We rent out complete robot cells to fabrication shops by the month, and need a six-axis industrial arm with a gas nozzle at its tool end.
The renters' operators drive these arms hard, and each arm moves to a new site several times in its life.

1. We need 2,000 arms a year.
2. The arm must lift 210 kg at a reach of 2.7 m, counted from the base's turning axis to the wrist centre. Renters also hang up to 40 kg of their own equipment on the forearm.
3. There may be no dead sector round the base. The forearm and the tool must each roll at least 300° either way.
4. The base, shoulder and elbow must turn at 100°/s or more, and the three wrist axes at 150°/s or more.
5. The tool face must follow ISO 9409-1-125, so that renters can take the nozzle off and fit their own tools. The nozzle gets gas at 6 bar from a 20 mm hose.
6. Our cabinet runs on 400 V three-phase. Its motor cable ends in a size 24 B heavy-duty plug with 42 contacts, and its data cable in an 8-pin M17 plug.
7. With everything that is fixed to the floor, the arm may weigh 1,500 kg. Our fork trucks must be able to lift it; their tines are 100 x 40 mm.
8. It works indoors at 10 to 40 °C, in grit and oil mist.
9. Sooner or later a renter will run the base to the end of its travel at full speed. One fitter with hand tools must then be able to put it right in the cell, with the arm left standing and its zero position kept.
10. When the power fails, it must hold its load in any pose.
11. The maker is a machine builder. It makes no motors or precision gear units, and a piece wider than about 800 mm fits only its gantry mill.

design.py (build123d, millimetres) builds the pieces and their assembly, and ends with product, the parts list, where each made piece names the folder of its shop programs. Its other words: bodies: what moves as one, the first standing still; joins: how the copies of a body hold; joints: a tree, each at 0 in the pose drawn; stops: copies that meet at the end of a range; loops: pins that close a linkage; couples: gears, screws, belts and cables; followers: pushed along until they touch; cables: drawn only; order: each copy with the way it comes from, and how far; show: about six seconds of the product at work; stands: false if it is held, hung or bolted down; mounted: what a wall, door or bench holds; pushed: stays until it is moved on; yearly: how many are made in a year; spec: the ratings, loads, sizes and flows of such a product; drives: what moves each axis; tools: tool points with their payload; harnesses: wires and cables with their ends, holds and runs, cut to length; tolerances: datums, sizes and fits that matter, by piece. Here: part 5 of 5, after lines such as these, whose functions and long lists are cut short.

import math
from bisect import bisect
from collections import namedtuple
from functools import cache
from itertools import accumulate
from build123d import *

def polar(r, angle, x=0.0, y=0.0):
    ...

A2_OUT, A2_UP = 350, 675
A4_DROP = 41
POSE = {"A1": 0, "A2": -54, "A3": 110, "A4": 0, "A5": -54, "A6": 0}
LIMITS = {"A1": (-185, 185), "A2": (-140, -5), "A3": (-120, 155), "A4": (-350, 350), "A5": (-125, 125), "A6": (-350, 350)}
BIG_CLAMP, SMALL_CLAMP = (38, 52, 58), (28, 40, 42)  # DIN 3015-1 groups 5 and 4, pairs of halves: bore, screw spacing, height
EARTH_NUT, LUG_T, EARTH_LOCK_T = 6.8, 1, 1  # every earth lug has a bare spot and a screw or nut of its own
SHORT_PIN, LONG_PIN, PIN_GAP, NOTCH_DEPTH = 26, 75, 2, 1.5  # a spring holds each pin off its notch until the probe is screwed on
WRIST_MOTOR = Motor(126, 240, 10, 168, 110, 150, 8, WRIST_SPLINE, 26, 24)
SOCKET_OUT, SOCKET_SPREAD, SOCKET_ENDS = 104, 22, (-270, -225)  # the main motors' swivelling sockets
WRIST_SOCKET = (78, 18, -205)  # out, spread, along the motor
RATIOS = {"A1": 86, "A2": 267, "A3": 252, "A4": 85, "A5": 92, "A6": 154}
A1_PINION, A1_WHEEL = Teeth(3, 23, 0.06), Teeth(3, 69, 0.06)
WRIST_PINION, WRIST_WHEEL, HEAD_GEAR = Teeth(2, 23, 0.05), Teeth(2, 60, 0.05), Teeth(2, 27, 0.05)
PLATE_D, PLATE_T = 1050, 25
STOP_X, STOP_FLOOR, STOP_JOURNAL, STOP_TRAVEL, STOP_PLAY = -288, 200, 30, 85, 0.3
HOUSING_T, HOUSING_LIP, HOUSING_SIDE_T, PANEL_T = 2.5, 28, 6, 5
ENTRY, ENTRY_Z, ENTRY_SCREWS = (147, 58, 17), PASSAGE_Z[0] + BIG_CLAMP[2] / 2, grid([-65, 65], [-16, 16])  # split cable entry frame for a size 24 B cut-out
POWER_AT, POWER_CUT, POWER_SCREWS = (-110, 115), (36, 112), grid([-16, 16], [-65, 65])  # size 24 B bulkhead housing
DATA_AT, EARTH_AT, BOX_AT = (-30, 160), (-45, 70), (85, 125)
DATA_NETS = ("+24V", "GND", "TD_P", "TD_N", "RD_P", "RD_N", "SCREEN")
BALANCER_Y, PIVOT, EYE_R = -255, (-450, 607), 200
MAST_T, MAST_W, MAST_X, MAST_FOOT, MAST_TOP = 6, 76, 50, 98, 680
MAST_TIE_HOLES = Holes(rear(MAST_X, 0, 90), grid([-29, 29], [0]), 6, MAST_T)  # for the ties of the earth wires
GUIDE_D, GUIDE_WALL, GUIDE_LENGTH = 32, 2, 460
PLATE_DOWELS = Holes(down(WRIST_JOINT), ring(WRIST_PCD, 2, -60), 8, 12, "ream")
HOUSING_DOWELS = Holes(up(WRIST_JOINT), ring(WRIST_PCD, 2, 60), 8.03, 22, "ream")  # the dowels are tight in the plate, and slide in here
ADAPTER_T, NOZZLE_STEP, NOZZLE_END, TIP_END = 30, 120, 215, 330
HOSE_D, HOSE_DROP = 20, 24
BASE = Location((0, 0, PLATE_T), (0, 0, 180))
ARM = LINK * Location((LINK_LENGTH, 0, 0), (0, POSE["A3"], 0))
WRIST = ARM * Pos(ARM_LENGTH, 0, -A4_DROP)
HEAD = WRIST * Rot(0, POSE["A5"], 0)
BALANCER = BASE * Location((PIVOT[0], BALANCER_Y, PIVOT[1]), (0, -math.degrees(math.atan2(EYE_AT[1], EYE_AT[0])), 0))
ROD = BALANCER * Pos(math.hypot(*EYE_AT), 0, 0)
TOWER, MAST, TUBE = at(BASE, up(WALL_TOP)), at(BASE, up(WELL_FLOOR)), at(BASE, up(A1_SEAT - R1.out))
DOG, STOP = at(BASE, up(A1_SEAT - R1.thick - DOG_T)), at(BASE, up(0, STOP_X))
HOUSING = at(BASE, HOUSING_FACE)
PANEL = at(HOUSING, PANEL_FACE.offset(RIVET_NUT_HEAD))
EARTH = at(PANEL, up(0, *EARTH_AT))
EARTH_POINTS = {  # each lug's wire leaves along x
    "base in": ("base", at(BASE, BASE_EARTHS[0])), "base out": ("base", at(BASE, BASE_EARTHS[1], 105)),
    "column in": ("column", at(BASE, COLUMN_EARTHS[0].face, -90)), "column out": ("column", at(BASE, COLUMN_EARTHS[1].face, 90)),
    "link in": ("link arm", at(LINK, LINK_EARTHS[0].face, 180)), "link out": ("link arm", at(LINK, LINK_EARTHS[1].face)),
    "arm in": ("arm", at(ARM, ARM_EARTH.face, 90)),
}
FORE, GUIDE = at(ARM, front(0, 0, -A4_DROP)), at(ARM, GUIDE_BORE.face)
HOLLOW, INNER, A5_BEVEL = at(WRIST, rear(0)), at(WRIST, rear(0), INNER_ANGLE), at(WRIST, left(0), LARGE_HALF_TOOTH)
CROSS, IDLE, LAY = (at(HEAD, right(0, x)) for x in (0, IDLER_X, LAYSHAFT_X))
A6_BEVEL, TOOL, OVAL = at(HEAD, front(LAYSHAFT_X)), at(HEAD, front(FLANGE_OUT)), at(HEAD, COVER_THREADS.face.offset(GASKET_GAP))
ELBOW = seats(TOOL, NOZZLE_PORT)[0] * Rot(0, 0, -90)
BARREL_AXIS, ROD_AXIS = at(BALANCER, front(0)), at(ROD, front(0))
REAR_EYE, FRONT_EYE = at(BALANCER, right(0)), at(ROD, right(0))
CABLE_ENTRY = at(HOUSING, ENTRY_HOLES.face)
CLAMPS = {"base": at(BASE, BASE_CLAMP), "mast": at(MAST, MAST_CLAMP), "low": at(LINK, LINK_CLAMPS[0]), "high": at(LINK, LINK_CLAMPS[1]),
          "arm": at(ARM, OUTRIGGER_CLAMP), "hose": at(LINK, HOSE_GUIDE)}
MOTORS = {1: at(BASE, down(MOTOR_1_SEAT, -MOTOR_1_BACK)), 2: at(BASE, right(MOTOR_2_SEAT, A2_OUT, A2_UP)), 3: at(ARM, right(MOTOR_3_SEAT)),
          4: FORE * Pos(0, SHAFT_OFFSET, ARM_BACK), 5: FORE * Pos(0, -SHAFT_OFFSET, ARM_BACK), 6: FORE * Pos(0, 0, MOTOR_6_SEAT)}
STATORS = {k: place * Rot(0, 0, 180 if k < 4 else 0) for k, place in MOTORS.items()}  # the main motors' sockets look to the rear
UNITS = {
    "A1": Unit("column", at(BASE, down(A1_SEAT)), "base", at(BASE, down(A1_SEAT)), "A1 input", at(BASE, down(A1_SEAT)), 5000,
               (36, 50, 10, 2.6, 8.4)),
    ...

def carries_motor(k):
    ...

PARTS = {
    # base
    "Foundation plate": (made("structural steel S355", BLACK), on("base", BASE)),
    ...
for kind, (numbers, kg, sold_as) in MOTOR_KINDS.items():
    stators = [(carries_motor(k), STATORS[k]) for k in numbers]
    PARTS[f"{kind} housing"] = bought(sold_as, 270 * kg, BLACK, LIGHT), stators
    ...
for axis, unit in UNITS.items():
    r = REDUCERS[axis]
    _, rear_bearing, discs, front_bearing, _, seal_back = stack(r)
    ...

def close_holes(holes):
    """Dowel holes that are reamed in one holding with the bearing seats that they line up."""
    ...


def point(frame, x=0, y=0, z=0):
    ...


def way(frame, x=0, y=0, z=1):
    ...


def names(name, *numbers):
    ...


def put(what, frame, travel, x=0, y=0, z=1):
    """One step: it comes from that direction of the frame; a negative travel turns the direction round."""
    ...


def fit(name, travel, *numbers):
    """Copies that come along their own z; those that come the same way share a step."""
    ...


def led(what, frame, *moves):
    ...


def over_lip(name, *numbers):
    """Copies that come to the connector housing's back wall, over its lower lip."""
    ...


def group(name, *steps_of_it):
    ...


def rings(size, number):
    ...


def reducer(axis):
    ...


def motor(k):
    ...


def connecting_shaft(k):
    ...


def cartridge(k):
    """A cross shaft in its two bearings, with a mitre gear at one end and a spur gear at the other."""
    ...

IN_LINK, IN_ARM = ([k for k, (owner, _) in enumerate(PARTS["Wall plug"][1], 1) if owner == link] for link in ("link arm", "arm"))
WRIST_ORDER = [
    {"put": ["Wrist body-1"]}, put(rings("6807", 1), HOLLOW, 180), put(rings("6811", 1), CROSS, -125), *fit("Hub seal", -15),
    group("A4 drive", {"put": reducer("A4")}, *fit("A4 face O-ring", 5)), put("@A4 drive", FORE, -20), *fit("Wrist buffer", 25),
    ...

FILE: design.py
HEAD_ORDER = [
    # The bare head stands on its nose under the press for its two dowels.
    group("swivel head", {"put": ["Swivel head-1"]}, *fit("Holder dowel", 12, 3, 4)), put("@swivel head", HEAD, 220, 1, 0, 0),
    group("A5 drive", {"put": reducer("A5")}, *fit("A5 face O-ring", 25), *fit("Large key", 8, 3),
          *fit("Large bevel gear", -30, 2), *fit("Large circlip", -20, 2)),
    put("@A5 drive", A5_BEVEL, 90), *fit("Hub screw", 95),
    cartridge(1), put("@cartridge 1", CROSS, 110), cartridge(2), put("@cartridge 2", CROSS, 110), *fit("Cartridge screw", 40),
    # Cartridge 1 has centred the head on the 6811; only now is the reducer's case, which floats in its seat, screwed tight.
    *fit("A5 case screw", 45),
    group("cheek cap", {"put": ["Cheek cap-1"]}, *fit("Cap O-ring", -30)), put("@cheek cap", A5_BEVEL, 35), *fit("Cap screw", 30),
    *fit("Idler pin", 45), group("idler", {"put": ["Idler gear-1"]}, put(rings("6002", 7), CROSS, -15)), put("@idler", CROSS, 25),
    *fit("Small circlip", 10, 7), *fit("Oval gasket", 10), *fit("Oval cover", 10), *fit("Oval cover washer", 5), *fit("Oval cover screw", 25),
    group("A6 drive", {"put": reducer("A6")}, *fit("Small key", 10, 4), *fit("Small bevel gear", -25, 4), *fit("Small circlip", -10, 4)),
    put("@A6 drive", TOOL, 50), *fit("A6 case screw", 40), *fit("A6 face O-ring", 5), *fit("Tool flange", 10), *fit("Flange screw", 35),
    *fit("Oil plug", 20, 7, 8, 9, 10, 11),
]
BALANCER_ORDER = [
    {"put": ["Cylinder-1"]}, *fit("Lock nut", 60), *fit("Cylinder back-up ring", 10), *fit("Cylinder O-ring", 10), *fit("Manifold", 50),
    group("piston", {"put": ["Piston-1"]}, *fit("Piston back-up ring", 10), *fit("Piston O-ring", 10), *fit("Piston seal", 20),
          *fit("Guide ring", -30), *fit("Piston rod", 45)),
    put("@piston", BARREL_AXIS, -570),
    group("rear eye", {"put": ["Cylinder eye-1"]}, put(rings("22210", 1), REAR_EYE, -45), *fit("Rear eye circlip", -15)),
    put("@rear eye", BARREL_AXIS, -25), *fit("Breather", 10),
    group("gland", {"put": ["Gland-1"]}, *fit("Rod seal", -25), *fit("Rod wiper", 10), *fit("Gland back-up ring", -10), *fit("Gland O-ring", -10)),
    put("@gland", BARREL_AXIS, 280), *fit("Gland screw", 30),
    group("rod eye", {"put": ["Rod eye-1"]}, put(rings("22207", 1), FRONT_EYE, 40), *fit("Rod eye circlip", 10), *fit("Rod spacer", -10)),
    put("@rod eye", BARREL_AXIS, 35),
    *fit("Accumulator", 18), *fit("Pressure gauge", 15), *fit("Rupture disc", 15), *fit("Filling valve", 18),
]
ORDER = [
    {"put": ["Foundation plate-1"]}, *fit("Foot pin", 30), *fit("Flat foot pin", 30),
    group("pedestal", {"put": ["Column-1"]}, *fit("Tube seal", 80),
          group("A1 drive", {"put": reducer("A1")}, *fit("Cable tube", 200), *fit("Tube bush", 25)), put("@A1 drive", BASE, -120),
          *fit("Ring screw", 115), *fit("Stop dog", -40), *fit("Dog screw", 135), *fit("Dog buffer", 50),
          *fit("Base frame", -100), *fit("Deck screw", 70)),
    put("@pedestal", BASE, 40), *fit("Foot washer", 10), *fit("Foot bolt", 60),
    led("Trailing stop-1", BASE, (0, 0, 24), (0, 200, 0)), *fit("Tower dowel", 35),
    group("tower cap", {"put": ["Tower cap-1"]}, *fit("Holder dowel", 12, 1, 2)), put("@tower cap", TOWER, 28), *fit("Tower screw", 35),
    *fit("Oil plug", 15, 1, 2), *fit("Sealing screw", 30), *fit("Harness mast", 400), *fit("Bracket screw", 25, 1, 2),
    group("link arm", {"put": ["Link arm-1"]}, *fit("Wall plug", 12, *IN_LINK), put(reducer("A2"), UNITS["A2"].case, 20), *fit("Shoulder screw", 65),
          *fit("Buffer", 20, 1, 2), *fit("A2 face O-ring", 5)),
    put("@link arm", UNITS["A2"].case, -130), *fit("Cheek screw", 65), *fit("Oil plug", 15, 3, 4),
    group("motor 2", {"put": motor(2)}, *fit("Main motor O-ring", 55, 2)), put("@motor 2", MOTORS[2], -240), *fit("Main motor screw", 320, 5, 6, 7, 8),
    group("arm", {"put": ["Arm-1"]}, *fit("Wall plug", 12, *IN_ARM), *fit("Cup seal", 80), put(reducer("A3"), UNITS["A3"].case, 240), *fit("Cup screw", 65),
          *fit("A3 face O-ring", 5), *fit("Buffer", 20, 3, 4), *fit("Oil plug", 15, 5, 6), put("Harness outrigger-1", FORE, -20),
          group("cable guide", {"put": ["Cable guide-1"]}, *fit("Grommet", 15)), put("@cable guide", GUIDE, GUIDE_LENGTH + 10),
          *fit("Bracket screw", 25, 3, 4)),
    put("@arm", UNITS["A3"].case, -70), *fit("Elbow screw", 60), put(motor(3), MOTORS[3], -60), *fit("Motor 3 screw", 330),
    # The harness goes down the A1 tube with its small plugs first, and is laid in the lower halves of its clamps.
    led("Large clamp-1", BASE, (0, 0, 5), (-60, 0, 0)), *fit("Large clamp", 20, 2), *fit("Small clamp", 20, 1, 2, 3),
    led("Large clamp-3", BASE, (0, 0, 25), (-60, 0, 0)), *fit("Large clamp", -25, 4),
    *[led(copy, BASE, (0, 0, 72), (-70, 0, 0)) for copy in names("Large clamp screw", 1, 2)], *fit("Large clamp screw", 75, 3, 4),
    *fit("Small clamp", 20, 4), *fit("Small clamp", -20, 5, 6, 7, 8), *fit("Link clamp screw", 55), *fit("Arm clamp screw", 50),
    *[led(copy, BASE, (0, 0, 15), (-70, 0, 0)) for name in ("Earth lock washer", "Earth screw") for copy in names(name, 1, 2)],
    *fit("Earth lock washer", 10, 3, 4, 5, 6, 7), *fit("Earth screw", 15, 3, 4, 5, 6, 7),
    group("motor 1", {"put": motor(1)}, *fit("A1 pinion", 50), *fit("Pinion washer", 10), *fit("Lock washer", 10), *fit("Pinion screw", 30),
          *fit("Main motor O-ring", 70, 1)),
    put("@motor 1", BASE, 350), *fit("Main motor screw", 320, 1, 2, 3, 4),
    # Motor 6's leads hang out of the nose and are plugged in there. As the wrist goes home their slack is drawn back through the guide.
    group("wrist", *WRIST_ORDER), put("@wrist", FORE, 305), *fit("Wrist screw", 185), *fit("Lead grommet", 15), *HEAD_ORDER,
    connecting_shaft(1), put("@connecting shaft 1", FORE, -960), connecting_shaft(2), put("@connecting shaft 2", FORE, -960),
    put(motor(4), FORE, -60), put(motor(5), FORE, -60), *fit("Wrist motor screw", 250, *range(1, 9)),
    group("counterbalance", *BALANCER_ORDER, *fit("Rear spacer", -15)),
    {**put("@counterbalance", BALANCER, -200, 0, 1, 0), "turn": {"at": point(BALANCER), "axis": way(BALANCER, 0, -1, 0), "angle": 22}},
    *fit("Rear pin", 150), *fit("Rear pin screw", 50), *fit("Rod pin", 140), *fit("Rod pin screw", 25),
    *fit("Shoulder cover", 10), *fit("Elbow cover", 10), *fit("Cover washer", 10), *fit("Cover screw", 15),
    *fit("Gauge holder", 12), *fit("Holder screw", 38), *fit("Zero gauge", SHORT_PIN + 2), *fit("Long zero gauge", LONG_PIN + 5),
    group("housing", {"put": ["Connector housing-1"]}, *fit("Housing side", -10, 1), *fit("Housing side", 10, 2),
          *fit("Rivet nut", 25, 1, 2, 3, 4, 5, 6), *over_lip("Rivet nut", 7, 8, 9, 10)),
    put("@housing", HOUSING, 30), *fit("Sealing washer", 10, 1, 2, 3, 4), *fit("Housing screw", 20),
    *over_lip("Cable entry"), *over_lip("Entry screw"),
    group("panel", {"put": ["Connector panel-1"]}, *fit("Motor socket", 15), *fit("Socket screw", 15), *fit("Data socket", 15), *fit("Socket nut", 12),
          group("earth stud", {"put": ["Earth stud-1"]}, *fit("Earth nut", 20, 1), *fit("Earth nut", 15, 2), *fit("Sealing washer", -30, 5)),
          put("@earth stud", PANEL, 30), *fit("Earth washer", 30), *fit("Earth nut", 30, 3), *fit("Earth nut", 25, 4), *fit("Earth nut", 15, 5),
          group("resolver box", {"put": ["Resolver box-1"]}, *fit("Board spacer", 30), *fit("Resolver board", 30), *fit("Board screw", 30)),
          *fit("Box gasket", 10), put("@resolver box", PANEL, 20), *fit("Box screw", 45)),
    *fit("Panel gasket", 10), put("@panel", PANEL, 30), *fit("Panel screw", 25),
    *fit("Tool pin", 15), *fit("Nozzle adapter", 20), *fit("Adapter screw", 45), *fit("Nozzle body", 15), *fit("Nozzle screw", 115),
    *fit("Tip O-ring", 5), *fit("Nozzle tip", 25), *fit("Hose elbow", 18),
]

# ================================================================ wiring
# The cabinet (left out) takes 400 V three-phase and holds the six inverters, the brake outputs and the safety board.
#   400 V, 21 A (55 A peak): inverters 1 to 3 -> motor socket -> 4 x 6 + 2 x 1 cables (23 A in the bundle) -> motors 1 to 3
#   400 V, 8.8 A (24 A peak): inverters 4 to 6 -> motor socket -> 4 x 1.5 + 2 x 1 cables (10 A in the bundle) -> motors 4 to 6
#   24 V, 1.1 A (motor 2: 1.6 A) or 0.7 A: brake outputs -> two cores of each motor cable -> spring brakes
#   24 V, 0.3 A: cabinet -> data socket -> J7 of the resolver board (1 A fuse), which makes 12 V and 3.3 V
#   Resolvers and Pt1000 sensors: 8 x 0.14 cables -> J1 to J6 -> differential receivers -> Ethernet pairs -> data socket
#   Screens: those of the motor cables end on their plugs' shells; those of the signal cables go by drain wires to the board's screws, and so to the panel
#   Earth: the plant's bonding conductor and the motor socket's leading contact -> earth stud -> base frame (10 mm2) -> column -> link arm -> arm (4 mm2)
#   Each motor is earthed twice: by its flange on a bonded casting, and by a core of its cable on the plug's leading third contact
#   The cabinet's breaker and the inverters' current limits guard the motor cables.
#   Stop button, gate and enabling switch work on two channels in the cabinet: they take off torque and brake supply.
def resolver_nets(k):
    return "EXC", "GND", f"SIN{k}_P", f"SIN{k}_N", f"COS{k}_P", f"COS{k}_N", f"TEMP{k}", "GND", "SCREEN"


def motor_ends(k):
    """The power and the resolver plug of one motor."""
    ends, frame = {}, STATORS[k]
    for kind, side in (("power", 1), ("resolver", -1)):
        if k < 4:
            mouth, out = (SOCKET_OUT, side * SOCKET_SPREAD, SOCKET_ENDS[k > 1]), (0, 0, 1 if k > 1 else -1)
        elif k < 6:
            mouth, out = (WRIST_SOCKET[0], side * WRIST_SOCKET[1], WRIST_SOCKET[2]), (1, 0, 0)
        else:
            mouth, out = (side * WRIST_SOCKET[1], 0, -WRIST_MOTOR.length - 15), (0, 0, -1)
        ends[f"{kind} {k}"] = {"on": motor(k)[0], "by": f"{'M23' if k < 4 else 'M17'} {9 - 3 * side}", "at": point(frame, *mouth),
                               "out": way(frame, *out), "keyed": "coded insert and axis label", **({"after": motor(k)[0]} if k not in (2, 3) else {})}
    if k < 4:
        ends[f"power {k}"]["mm2"] = 6  # turned 2 mm contacts with a crimp barrel for 4 to 6 mm2
    return ends


def earth_lug(owner, face):
    casting = {"base": "Base frame-1", "column": "Column-1", "link arm": "Link arm-1", "arm": "Arm-1"}[owner]
    return {"on": casting, "by": "ring M6", "at": point(face), "out": way(face, 1, 0, 0), "row": way(face)}


def stud_lug(k, *out):
    """The lug on the first or the second nut behind the panel."""
    return {"on": f"Earth nut-{2 + k}", "by": "ring M8", "at": point(EARTH, z=-k * (EARTH_NUT + LUG_T)), "out": way(EARTH, *out), "row": way(EARTH, z=-1)}


def clamp_hold(upper_half, name, clamp):
    return {"by": upper_half, "after": upper_half, "at": point(CLAMPS[name], z=clamp[2] / 2), "along": way(CLAMPS[name], 0, 1, 0)}


def via(frame, *points):
    return [point(frame, *p) for p in points]


def motor_cables(k):
    size, d, amps, brake = ("6", 12.5, 21, 1.6 if k == 2 else 1.1) if k < 4 else ("1.5", 8.5, 8.8, 0.7)
    power = zip((f"U{k}", f"V{k}", "PE", f"BRAKE{k}", f"BRAKE{k}_0V", f"W{k}"), ("brown", "black", "green-yellow", "red 1 mm2", "blue 1 mm2", "grey"),
                (amps, amps, 0, brake, brake, amps))  # in the order of the 5 + PE servo insert
    signals = zip(resolver_nets(k), ("white", "brown", "green", "yellow", "grey", "pink", "blue", "red", "drain"))
    return [{"kind": f"4x{size} ETFE screened robot cable 600 V with a brake pair, {TORSION}", "d": d, "from": "motors", "to": f"power {k}",
             "cores": [[net, str(6 * k - 6 + pin), str(pin), colour, load] for pin, (net, colour, load) in enumerate(power, 1)]},
            {"kind": f"8x0.14 screened robot cable, twisted pairs, {TORSION}", "d": 5.4, "from": f"J{k}", "to": f"resolver {k}",
             "cores": [[net, str(pin), str(pin), colour, 0.05] for pin, (net, colour) in enumerate(signals, 1)]}]


def sleeved(*stations):
    return {"via": list(stations), "cover": "orange braid"}


AXES = range(1, 7)
# Through A1 the cables lie untied in a wear sleeve, which takes the rubbing on the floor and in the tube's bushes and keeps grit from between them.
# Each twists by itself: 128 degrees a metre over the run, and 335 if only its upright 550 mm gave way.
TORSION = "for torsion of 360 degrees a metre"
HARNESSES = [
    {"name": "Motor harness", "after": "Small clamp-3",
     "ends": {"motors": {"on": "Connector panel-1", "drawn": "Motor socket-1", "by": "heavy-duty 42", "amps": 40, "fitted_in_place": True,
                         "at": point(PANEL, *POWER_AT, -4), "out": way(PANEL, z=-1)},
              "stud": stud_lug(2, 0, 1, 0), **{name: earth_lug(*spot) for name, spot in EARTH_POINTS.items()},
              **{f"J{k}": {"board": "Resolver board-1", "ref": f"J{k}", "keyed": "axis label"} for k in AXES},
              **{name: end for k in AXES for name, end in motor_ends(k).items()}},
     "holds": {"entry": {"by": "Cable entry-2", "after": "Cable entry-2", "at": point(CABLE_ENTRY, z=ENTRY[2] / 2), "along": way(CABLE_ENTRY)},
               "base": clamp_hold("Large clamp-3", "base", BIG_CLAMP), "mast": clamp_hold("Large clamp-4", "mast", BIG_CLAMP),
               **{name: clamp_hold(f"Small clamp-{k}", name, SMALL_CLAMP) for k, name in enumerate(("low", "high", "arm"), 5)},
               **{f"{name} tie": {"tie": "Harness mast-1", "at": point(MAST, x, y, MAST_TIE_HOLES.face.origin.Z), "along": way(MAST)}
                  for name, x, y in (("column in", MAST_X + MAST_T + 2.5, 35), ("column out", MAST_X - 2.5, -35))},
               "fork": {"at": point(ARM, -230, 5, -A4_DROP), "along": way(ARM, -0.3, 1, 0)},
               "guide": {"by": "Lead grommet-1", "after": "Lead grommet-1", "at": point(GUIDE, z=-4.5), "along": way(GUIDE)}},
     # Behind the panel the cables rise in a service loop, so that it can be laid beside the housing and wired there.
     "runs": [{"via": ["motors", 520, *via(HOUSING, (-110, 190, 50), (-60, 290, 35), (40, 260, 50), (30, 140, 95)), "entry"], "cover": "ties"},
              *[[f"J{k}", 480, *via(HOUSING, (110, 250, 50), (130, 160, 25), (70, 85, 60)), "entry"] for k in AXES],
              ["stud", 450, *via(HOUSING, (-50, 240, 75), (-50, 150, 30)), "entry"], ["entry", 41, "base"],
              ["base", 150, "base in"], ["base", 80, "base out"], ["mast", 140, "column out tie", 115, "column out"],
              ["mast", 270, *via(MAST, (40, 25, 285)), "column in tie", 115, "column in"],
              ["high", 90, "link in"], ["low", 90, "link out"], ["arm", 160, "arm in"],
              {"via": ["base", 1450, *via(BASE, (-240, 50, 60), (-130, 220, 40), (90, 230, 35), (200, 110, 35), (110, 0, 35), (10, 0, 110), (0, 0, 440)), "mast"],
               "cover": "sleeve"},
              ["mast", 440, *via(BASE, (-120, -20, 850)), "power 1"], ["mast", 385, *via(BASE, (-60, 20, 800)), "resolver 1"],
              ["mast", 368, *via(BASE, (90, 20, 750)), "power 2"], ["mast", 335, *via(BASE, (100, 30, 740)), "resolver 2"],
              sleeved("mast", 990, *via(BASE, (80, -70, 860), (330, -150, 960)), "low"), sleeved("low", 70, "high"),
              sleeved("high", 1345, *via(ARM, (-480, -130, -240)), "arm"), sleeved("arm", 152, "fork"),  # the loop over A3
              *[["fork", length, f"{kind} {k}"] for kind, lengths in (("power", (350, 365, 375)), ("resolver", (340, 325, 335)))
                for k, length in enumerate(lengths, 3)],
              {"via": ["fork", 490, *via(GUIDE, (-40, 0, 150), (0, 0, 250), (60, 0, 190), (10, 0, 70)), "guide"], "cover": "ties"},  # 390 of it is the service loop
              *[{"via": ["guide", length, *via(GUIDE, (0, 0, -GUIDE_LENGTH / 2), (0, 0, -GUIDE_LENGTH)), f"{kind} 6"], "in": "Cable guide-1"}
                for kind, length in (("power", 630), ("resolver", 645))]],
     "wires": [["PE", f"{start}.1", f"{end}.1", f"{size} mm2 flex green-yellow"]
               for start, end, size in (("stud", "base in", 10), ("base out", "column in", 4), ("column out", "link in", 4), ("link out", "arm in", 4))],
     "cables": [cable for k in AXES for cable in motor_cables(k)]},
    {"name": "Earth link", "after": "Earth nut-3",
     "ends": {"frame": {"on": "Motor socket-1", "by": "ferrule", "at": point(PANEL, POWER_AT[0], POWER_AT[1] - 48, -4), "out": way(PANEL, z=-1)},
              "stud": stud_lug(1, -1, 0, 0)},
     "runs": [["frame", 150, "stud"]],
     "wires": [["PE", "frame.1", "stud.1", "10 mm2 flex green-yellow"]]},
    {"name": "Data lead", "after": "Box screw-1",
     "ends": {"data": {"on": "Connector panel-1", "drawn": "Data socket-1", "by": "M17 8", "at": point(PANEL, *DATA_AT, PANEL_T - 10), "out": way(PANEL, z=-1)},
              "J7": {"board": "Resolver board-1", "ref": "J7"}},
     "runs": [["data", 160, "J7"]],
     "cables": [{"kind": "6x0.25 screened cable, twisted pairs", "d": 5.8, "from": "data", "to": "J7",
                 "cores": [[net, str(pin), str(pin), colour, 0.3 if pin < 3 else 0.02]
                           for pin, (net, colour) in enumerate(zip(DATA_NETS, ("red", "black", "yellow", "orange", "white", "blue", "drain")), 1)]}]},
]


# ================================================================ product
def hinge(name, parent, frame, axis=(0, 0, 1), moves=None, **more):
    return {"name": name, "type": "hinge", "on": parent, "moves": moves or name, "at": point(frame), "axis": way(frame, *axis), **more}


def travel(axis):
    return [limit - POSE[axis] for limit in LIMITS[axis]]


def geared(follows, drive, ratio, follower, driver, **more):
    return {"follows": follows, "drive": drive, "ratio": ratio, "between": [follower, driver], **more}


def balancer_length(a2):
    return math.hypot(*polar(EYE_R, 90 - a2, A2_OUT - PIVOT[0], A2_UP - PIVOT[1]))


BODIES = {"base": []}
for part, (_, places) in PARTS.items():
    for copy, (owner, _) in zip(names(part), places):
        BODIES.setdefault(owner, []).append(copy)
SPUR = WRIST_WHEEL.count / WRIST_PINION.count
PRESSED = {
    "Foundation plate-1": ["Foot pin-1", "Flat foot pin-1"], "Column-1": ["Tube seal-1"], "Arm-1": ["Cup seal-1"],
    "Cable guide-1": ["Grommet-1", "Lead grommet-1"], "Wrist housing-1": names("Pinion seal"), "Wrist plate-1": names("Plate dowel"),
    "A4 pinion shaft-1": ["Inner ring 6004-1", "Inner ring 6002-1"], "A5 pinion shaft-1": ["Inner ring 6004-2", "Inner ring 6002-2"],
    "Hollow shaft-1": names("Inner ring 6807"), "Inner shaft-1": ["Inner ring 6902-1", "Inner ring 6704-1"],
    "Wrist body-1": ["Outer ring 6811-1", "Hub seal-1"],
    "Cross shaft-1": names("Inner ring 6002", 3, 5), "Cross shaft-2": names("Inner ring 6002", 4, 6),
    "Swivel head-1": ["Idler pin-1", *names("Holder dowel", 3, 4)], "Idler gear-1": ["Outer ring 6002-7"], "Tool flange-1": ["Tool pin-1"],
    "A1 reducer carrier-1": ["Cable tube-1"], "Piston-1": ["Piston seal-1"], "Gland-1": ["Rod seal-1", "Rod wiper-1"],
    "Base frame-1": names("Tower dowel"), "Tower cap-1": names("Holder dowel", 1, 2), "Cable tube-1": names("Tube bush"),
    "Motor 6 sleeve-1": ["Sleeve pin-1"], **{sleeve: [plug] for sleeve, plug in zip(names("Spline sleeve"), names("Sleeve plug"))},
}

product = {
    "name": "Six-axis industrial arm, 210 kg at 2.7 m, with gas nozzle",
    "yearly": 2000,
    "pieces": {part: entry if "bought" in entry else {"folder": part.lower().replace(" ", "_"), **entry} for part, (entry, _) in PARTS.items()},
    "bodies": BODIES,
    "joins": [[copy, seat, "press"] for seat, held in PRESSED.items() for copy in held]
    + [[nut, "Connector housing-1", "crimp"] for nut in names("Rivet nut")] + [["Dog buffer-1", "Stop dog-1", "glue"], ["Cable guide-1", "Arm-1", "glue"]]
    + [[plug, casting, "crimp"] for casting, numbers in (("Link arm-1", IN_LINK), ("Arm-1", IN_ARM)) for plug in names("Wall plug", *numbers)]
    + [[side, "Connector housing-1", "weld"] for side in names("Housing side")]
    + [[f"Spline sleeve-{k + end}", f"Connecting shaft-{k}", "glue"] for k in (1, 2) for end in (0, 2)],

    "joints": [
        hinge("A1", "base", UNITS["A1"].case, moves="column", range=travel("A1")),
        hinge("A2", "column", UNITS["A2"].case, moves="link arm", range=travel("A2")),
        hinge("A3", "link arm", UNITS["A3"].case, (0, 0, -1), "arm", range=travel("A3")),
        hinge("A4", "arm", UNITS["A4"].case, moves="wrist", range=travel("A4")),
        hinge("A5", "wrist", WRIST, (0, 1, 0), "head", range=travel("A5")),
        hinge("A6", "head", UNITS["A6"].case, moves="flange", range=travel("A6")),
        *[hinge(f"motor {k}", carries_motor(k), MOTORS[k]) for k in range(1, 6)],
        hinge("A1 input", "column", UNITS["A1"].input), hinge("A4 input", "arm", UNITS["A4"].input),
        hinge("hollow shaft", "wrist", HOLLOW), hinge("A5 input", "wrist", A5_BEVEL), hinge("motor 6", "arm", MOTORS[6], (0, 0, -1)),
        hinge("cross shaft", "head", CROSS), hinge("idler", "head", IDLE), hinge("layshaft", "head", LAY), hinge("A6 input", "head", A6_BEVEL),
        hinge("cylinder", "column", BALANCER, (0, 1, 0), range=[-3.5, 24.5]),
        {"name": "stroke", "type": "slide", "on": "cylinder", "moves": "rod", "at": point(ROD), "axis": way(ROD_AXIS),
         "range": [round(balancer_length(a2) - balancer_length(POSE["A2"]), 1) + spare for a2, spare in ((-95, -0.5), (LIMITS["A2"][1], 0.5))]},
        {"name": "trailing stop", "type": "slide", "on": "base", "moves": "trailing stop", "at": point(STOP, z=STOP_FLOOR), "axis": way(STOP, 0, 1, 0),
         "range": [-STOP_TRAVEL, STOP_TRAVEL]},
    ],
    "stops": [{"joint": "trailing stop", "at": end, "between": ["Trailing stop-1", "Base frame-1"]} for end in (-STOP_TRAVEL, STOP_TRAVEL)],
    # The rod's travel and the cylinder's swing are what A2's range gives them.
    "loops": [{"between": ["rod", "link arm"], "at": point(ROD), "axis": way(ROD, 0, 1, 0)}],
    "followers": [{"joint": "trailing stop", "between": ["Trailing stop-1", "Dog buffer-1"], "pushed": True}],
    # The wrist is coupled: motor 5 turns -SPUR x (92 x A5 + A4), and motor 6 turns 154 x A6 + A5 - A4. Each follows its own axis here
    "couples": [
        geared("A1 input", "A1", -RATIOS["A1"], "A1 reducer input-1", "A1 reducer carrier-1", unit=True),
        geared("motor 1", "A1 input", -A1_WHEEL.count / A1_PINION.count, "A1 pinion-1", "A1 reducer input-1"),
        geared("motor 2", "A2", RATIOS["A2"], "A2 reducer input-1", "A2 reducer case-1", unit=True),
        geared("motor 3", "A3", RATIOS["A3"], "A3 reducer input-1", "A3 reducer carrier-1", unit=True),
        geared("A4 input", "A4", RATIOS["A4"], "A4 reducer input-1", "A4 reducer carrier-1", unit=True),
        geared("motor 4", "A4 input", -SPUR, "A4 pinion shaft-1", "A4 wheel-1"),
        geared("A5 input", "A5", RATIOS["A5"], "A5 reducer input-1", "A5 reducer case-1", unit=True),
        geared("hollow shaft", "A5 input", -1, "Large bevel gear-1", "Large bevel gear-2"),
        geared("motor 5", "hollow shaft", SPUR, "A5 pinion shaft-1", "A5 wheel-1"),
        geared("A6 input", "A6", RATIOS["A6"], "A6 reducer input-1", "A6 reducer carrier-1", unit=True),
        geared("layshaft", "A6 input", -1, "Small bevel gear-3", "Small bevel gear-4"),
        geared("idler", "layshaft", -1, "Idler gear-1", "Head gear-2"),
        geared("cross shaft", "idler", -1, "Head gear-1", "Idler gear-1"),
        geared("motor 6", "cross shaft", -1, "Small bevel gear-1", "Small bevel gear-2"),
    ],
    # Each rating is the lesser of the reducer's and of motor torque x ratio x 0.88. At full reach the counterbalance leaves A2 4,900 of 11,500 Nm.
    # Motor 6 turns with A4 as well as with A5
    "drives": [{"joint": f"A{k}", "by": motor(k)[:2], "rated": rated, "peak": peak, "speed": speed, "brake": True, **({"with": f"A{k - 1}"} if k > 4 else {})}
               for k, rated, peak, speed in ((1, 5000, 12500, 123), (2, 5400, 14000, 115), (3, 4900, 12250, 112),
                                             (4, 1176, 2940, 179), (5, 1225, 3060, 172), (6, 784, 1960, 219))],
    "tools": [{"on": "Tool flange-1", "at": point(TOOL), "payload_kg": 210}],
    "harnesses": HARNESSES,
    "cables": [{"d": HOSE_D, "finish": "grey plastic", "through": [
        ["flange", point(ELBOW, 36, 0, HOSE_DROP), way(ELBOW, 1, 0, 0)], ["head", point(HEAD, 10, -200, -95), way(HEAD, -0.85, -0.45, 0.28)],
        ["link arm", point(CLAMPS["hose"], z=SMALL_CLAMP[2] / 2), way(BASE, -1, 0, 0)], ["base", point(BASE, 100, -640, 150), way(BASE, -0.2, -0.4, -0.9)],
        ["base", point(BASE, 100, -900, HOSE_D / 2 - PLATE_T), way(BASE, 0, -1, 0)]]}],
    "order": ORDER,
    "tolerances": {"together": [["Base frame", "Tower cap"], ["Tower cap", "Gauge holder"], ["Swivel head", "Gauge holder"]],
                   "Wrist housing": close_holes(HOUSING_DOWELS), "Wrist plate": close_holes(PLATE_DOWELS)},
    "show": [
        {"move": {"A2": -32, "A3": -22, "A5": 54}, "seconds": 1.2},
        {"move": {"A1": 35, "A4": 90, "A5": 130, "A6": 120}, "seconds": 1.2},
        {"move": {"A1": 16, "A2": 0, "A3": -12, "A4": 20, "A5": 10, "A6": -15}, "seconds": 1.4},
        {"move": {"A1": -16, "A4": -20, "A6": 15}, "seconds": 1.6, "steady": True},
        {"move": {"A1": 0, "A3": 0, "A4": 0, "A5": 0, "A6": 0}, "seconds": 1},
    ],
    "stands": False,
    "mounted": ["Foundation plate-1"],
    # 1,070 kg for the robot, 170 kg for its foundation plate and 35 kg for the nozzle.
    "spec": {"grams": 1275000, "volts": 400, "mates": [["Tool flange-1", "PCD 125"]], "loads": [{"in": "Cylinder-1", "bar": 350}],
             "flows": [{"of": "air", "bar": 6, "in": point(ELBOW, 33, 0, HOSE_DROP), "out": point(TOOL, z=TIP_END - 3), "bore": 6}]},
}
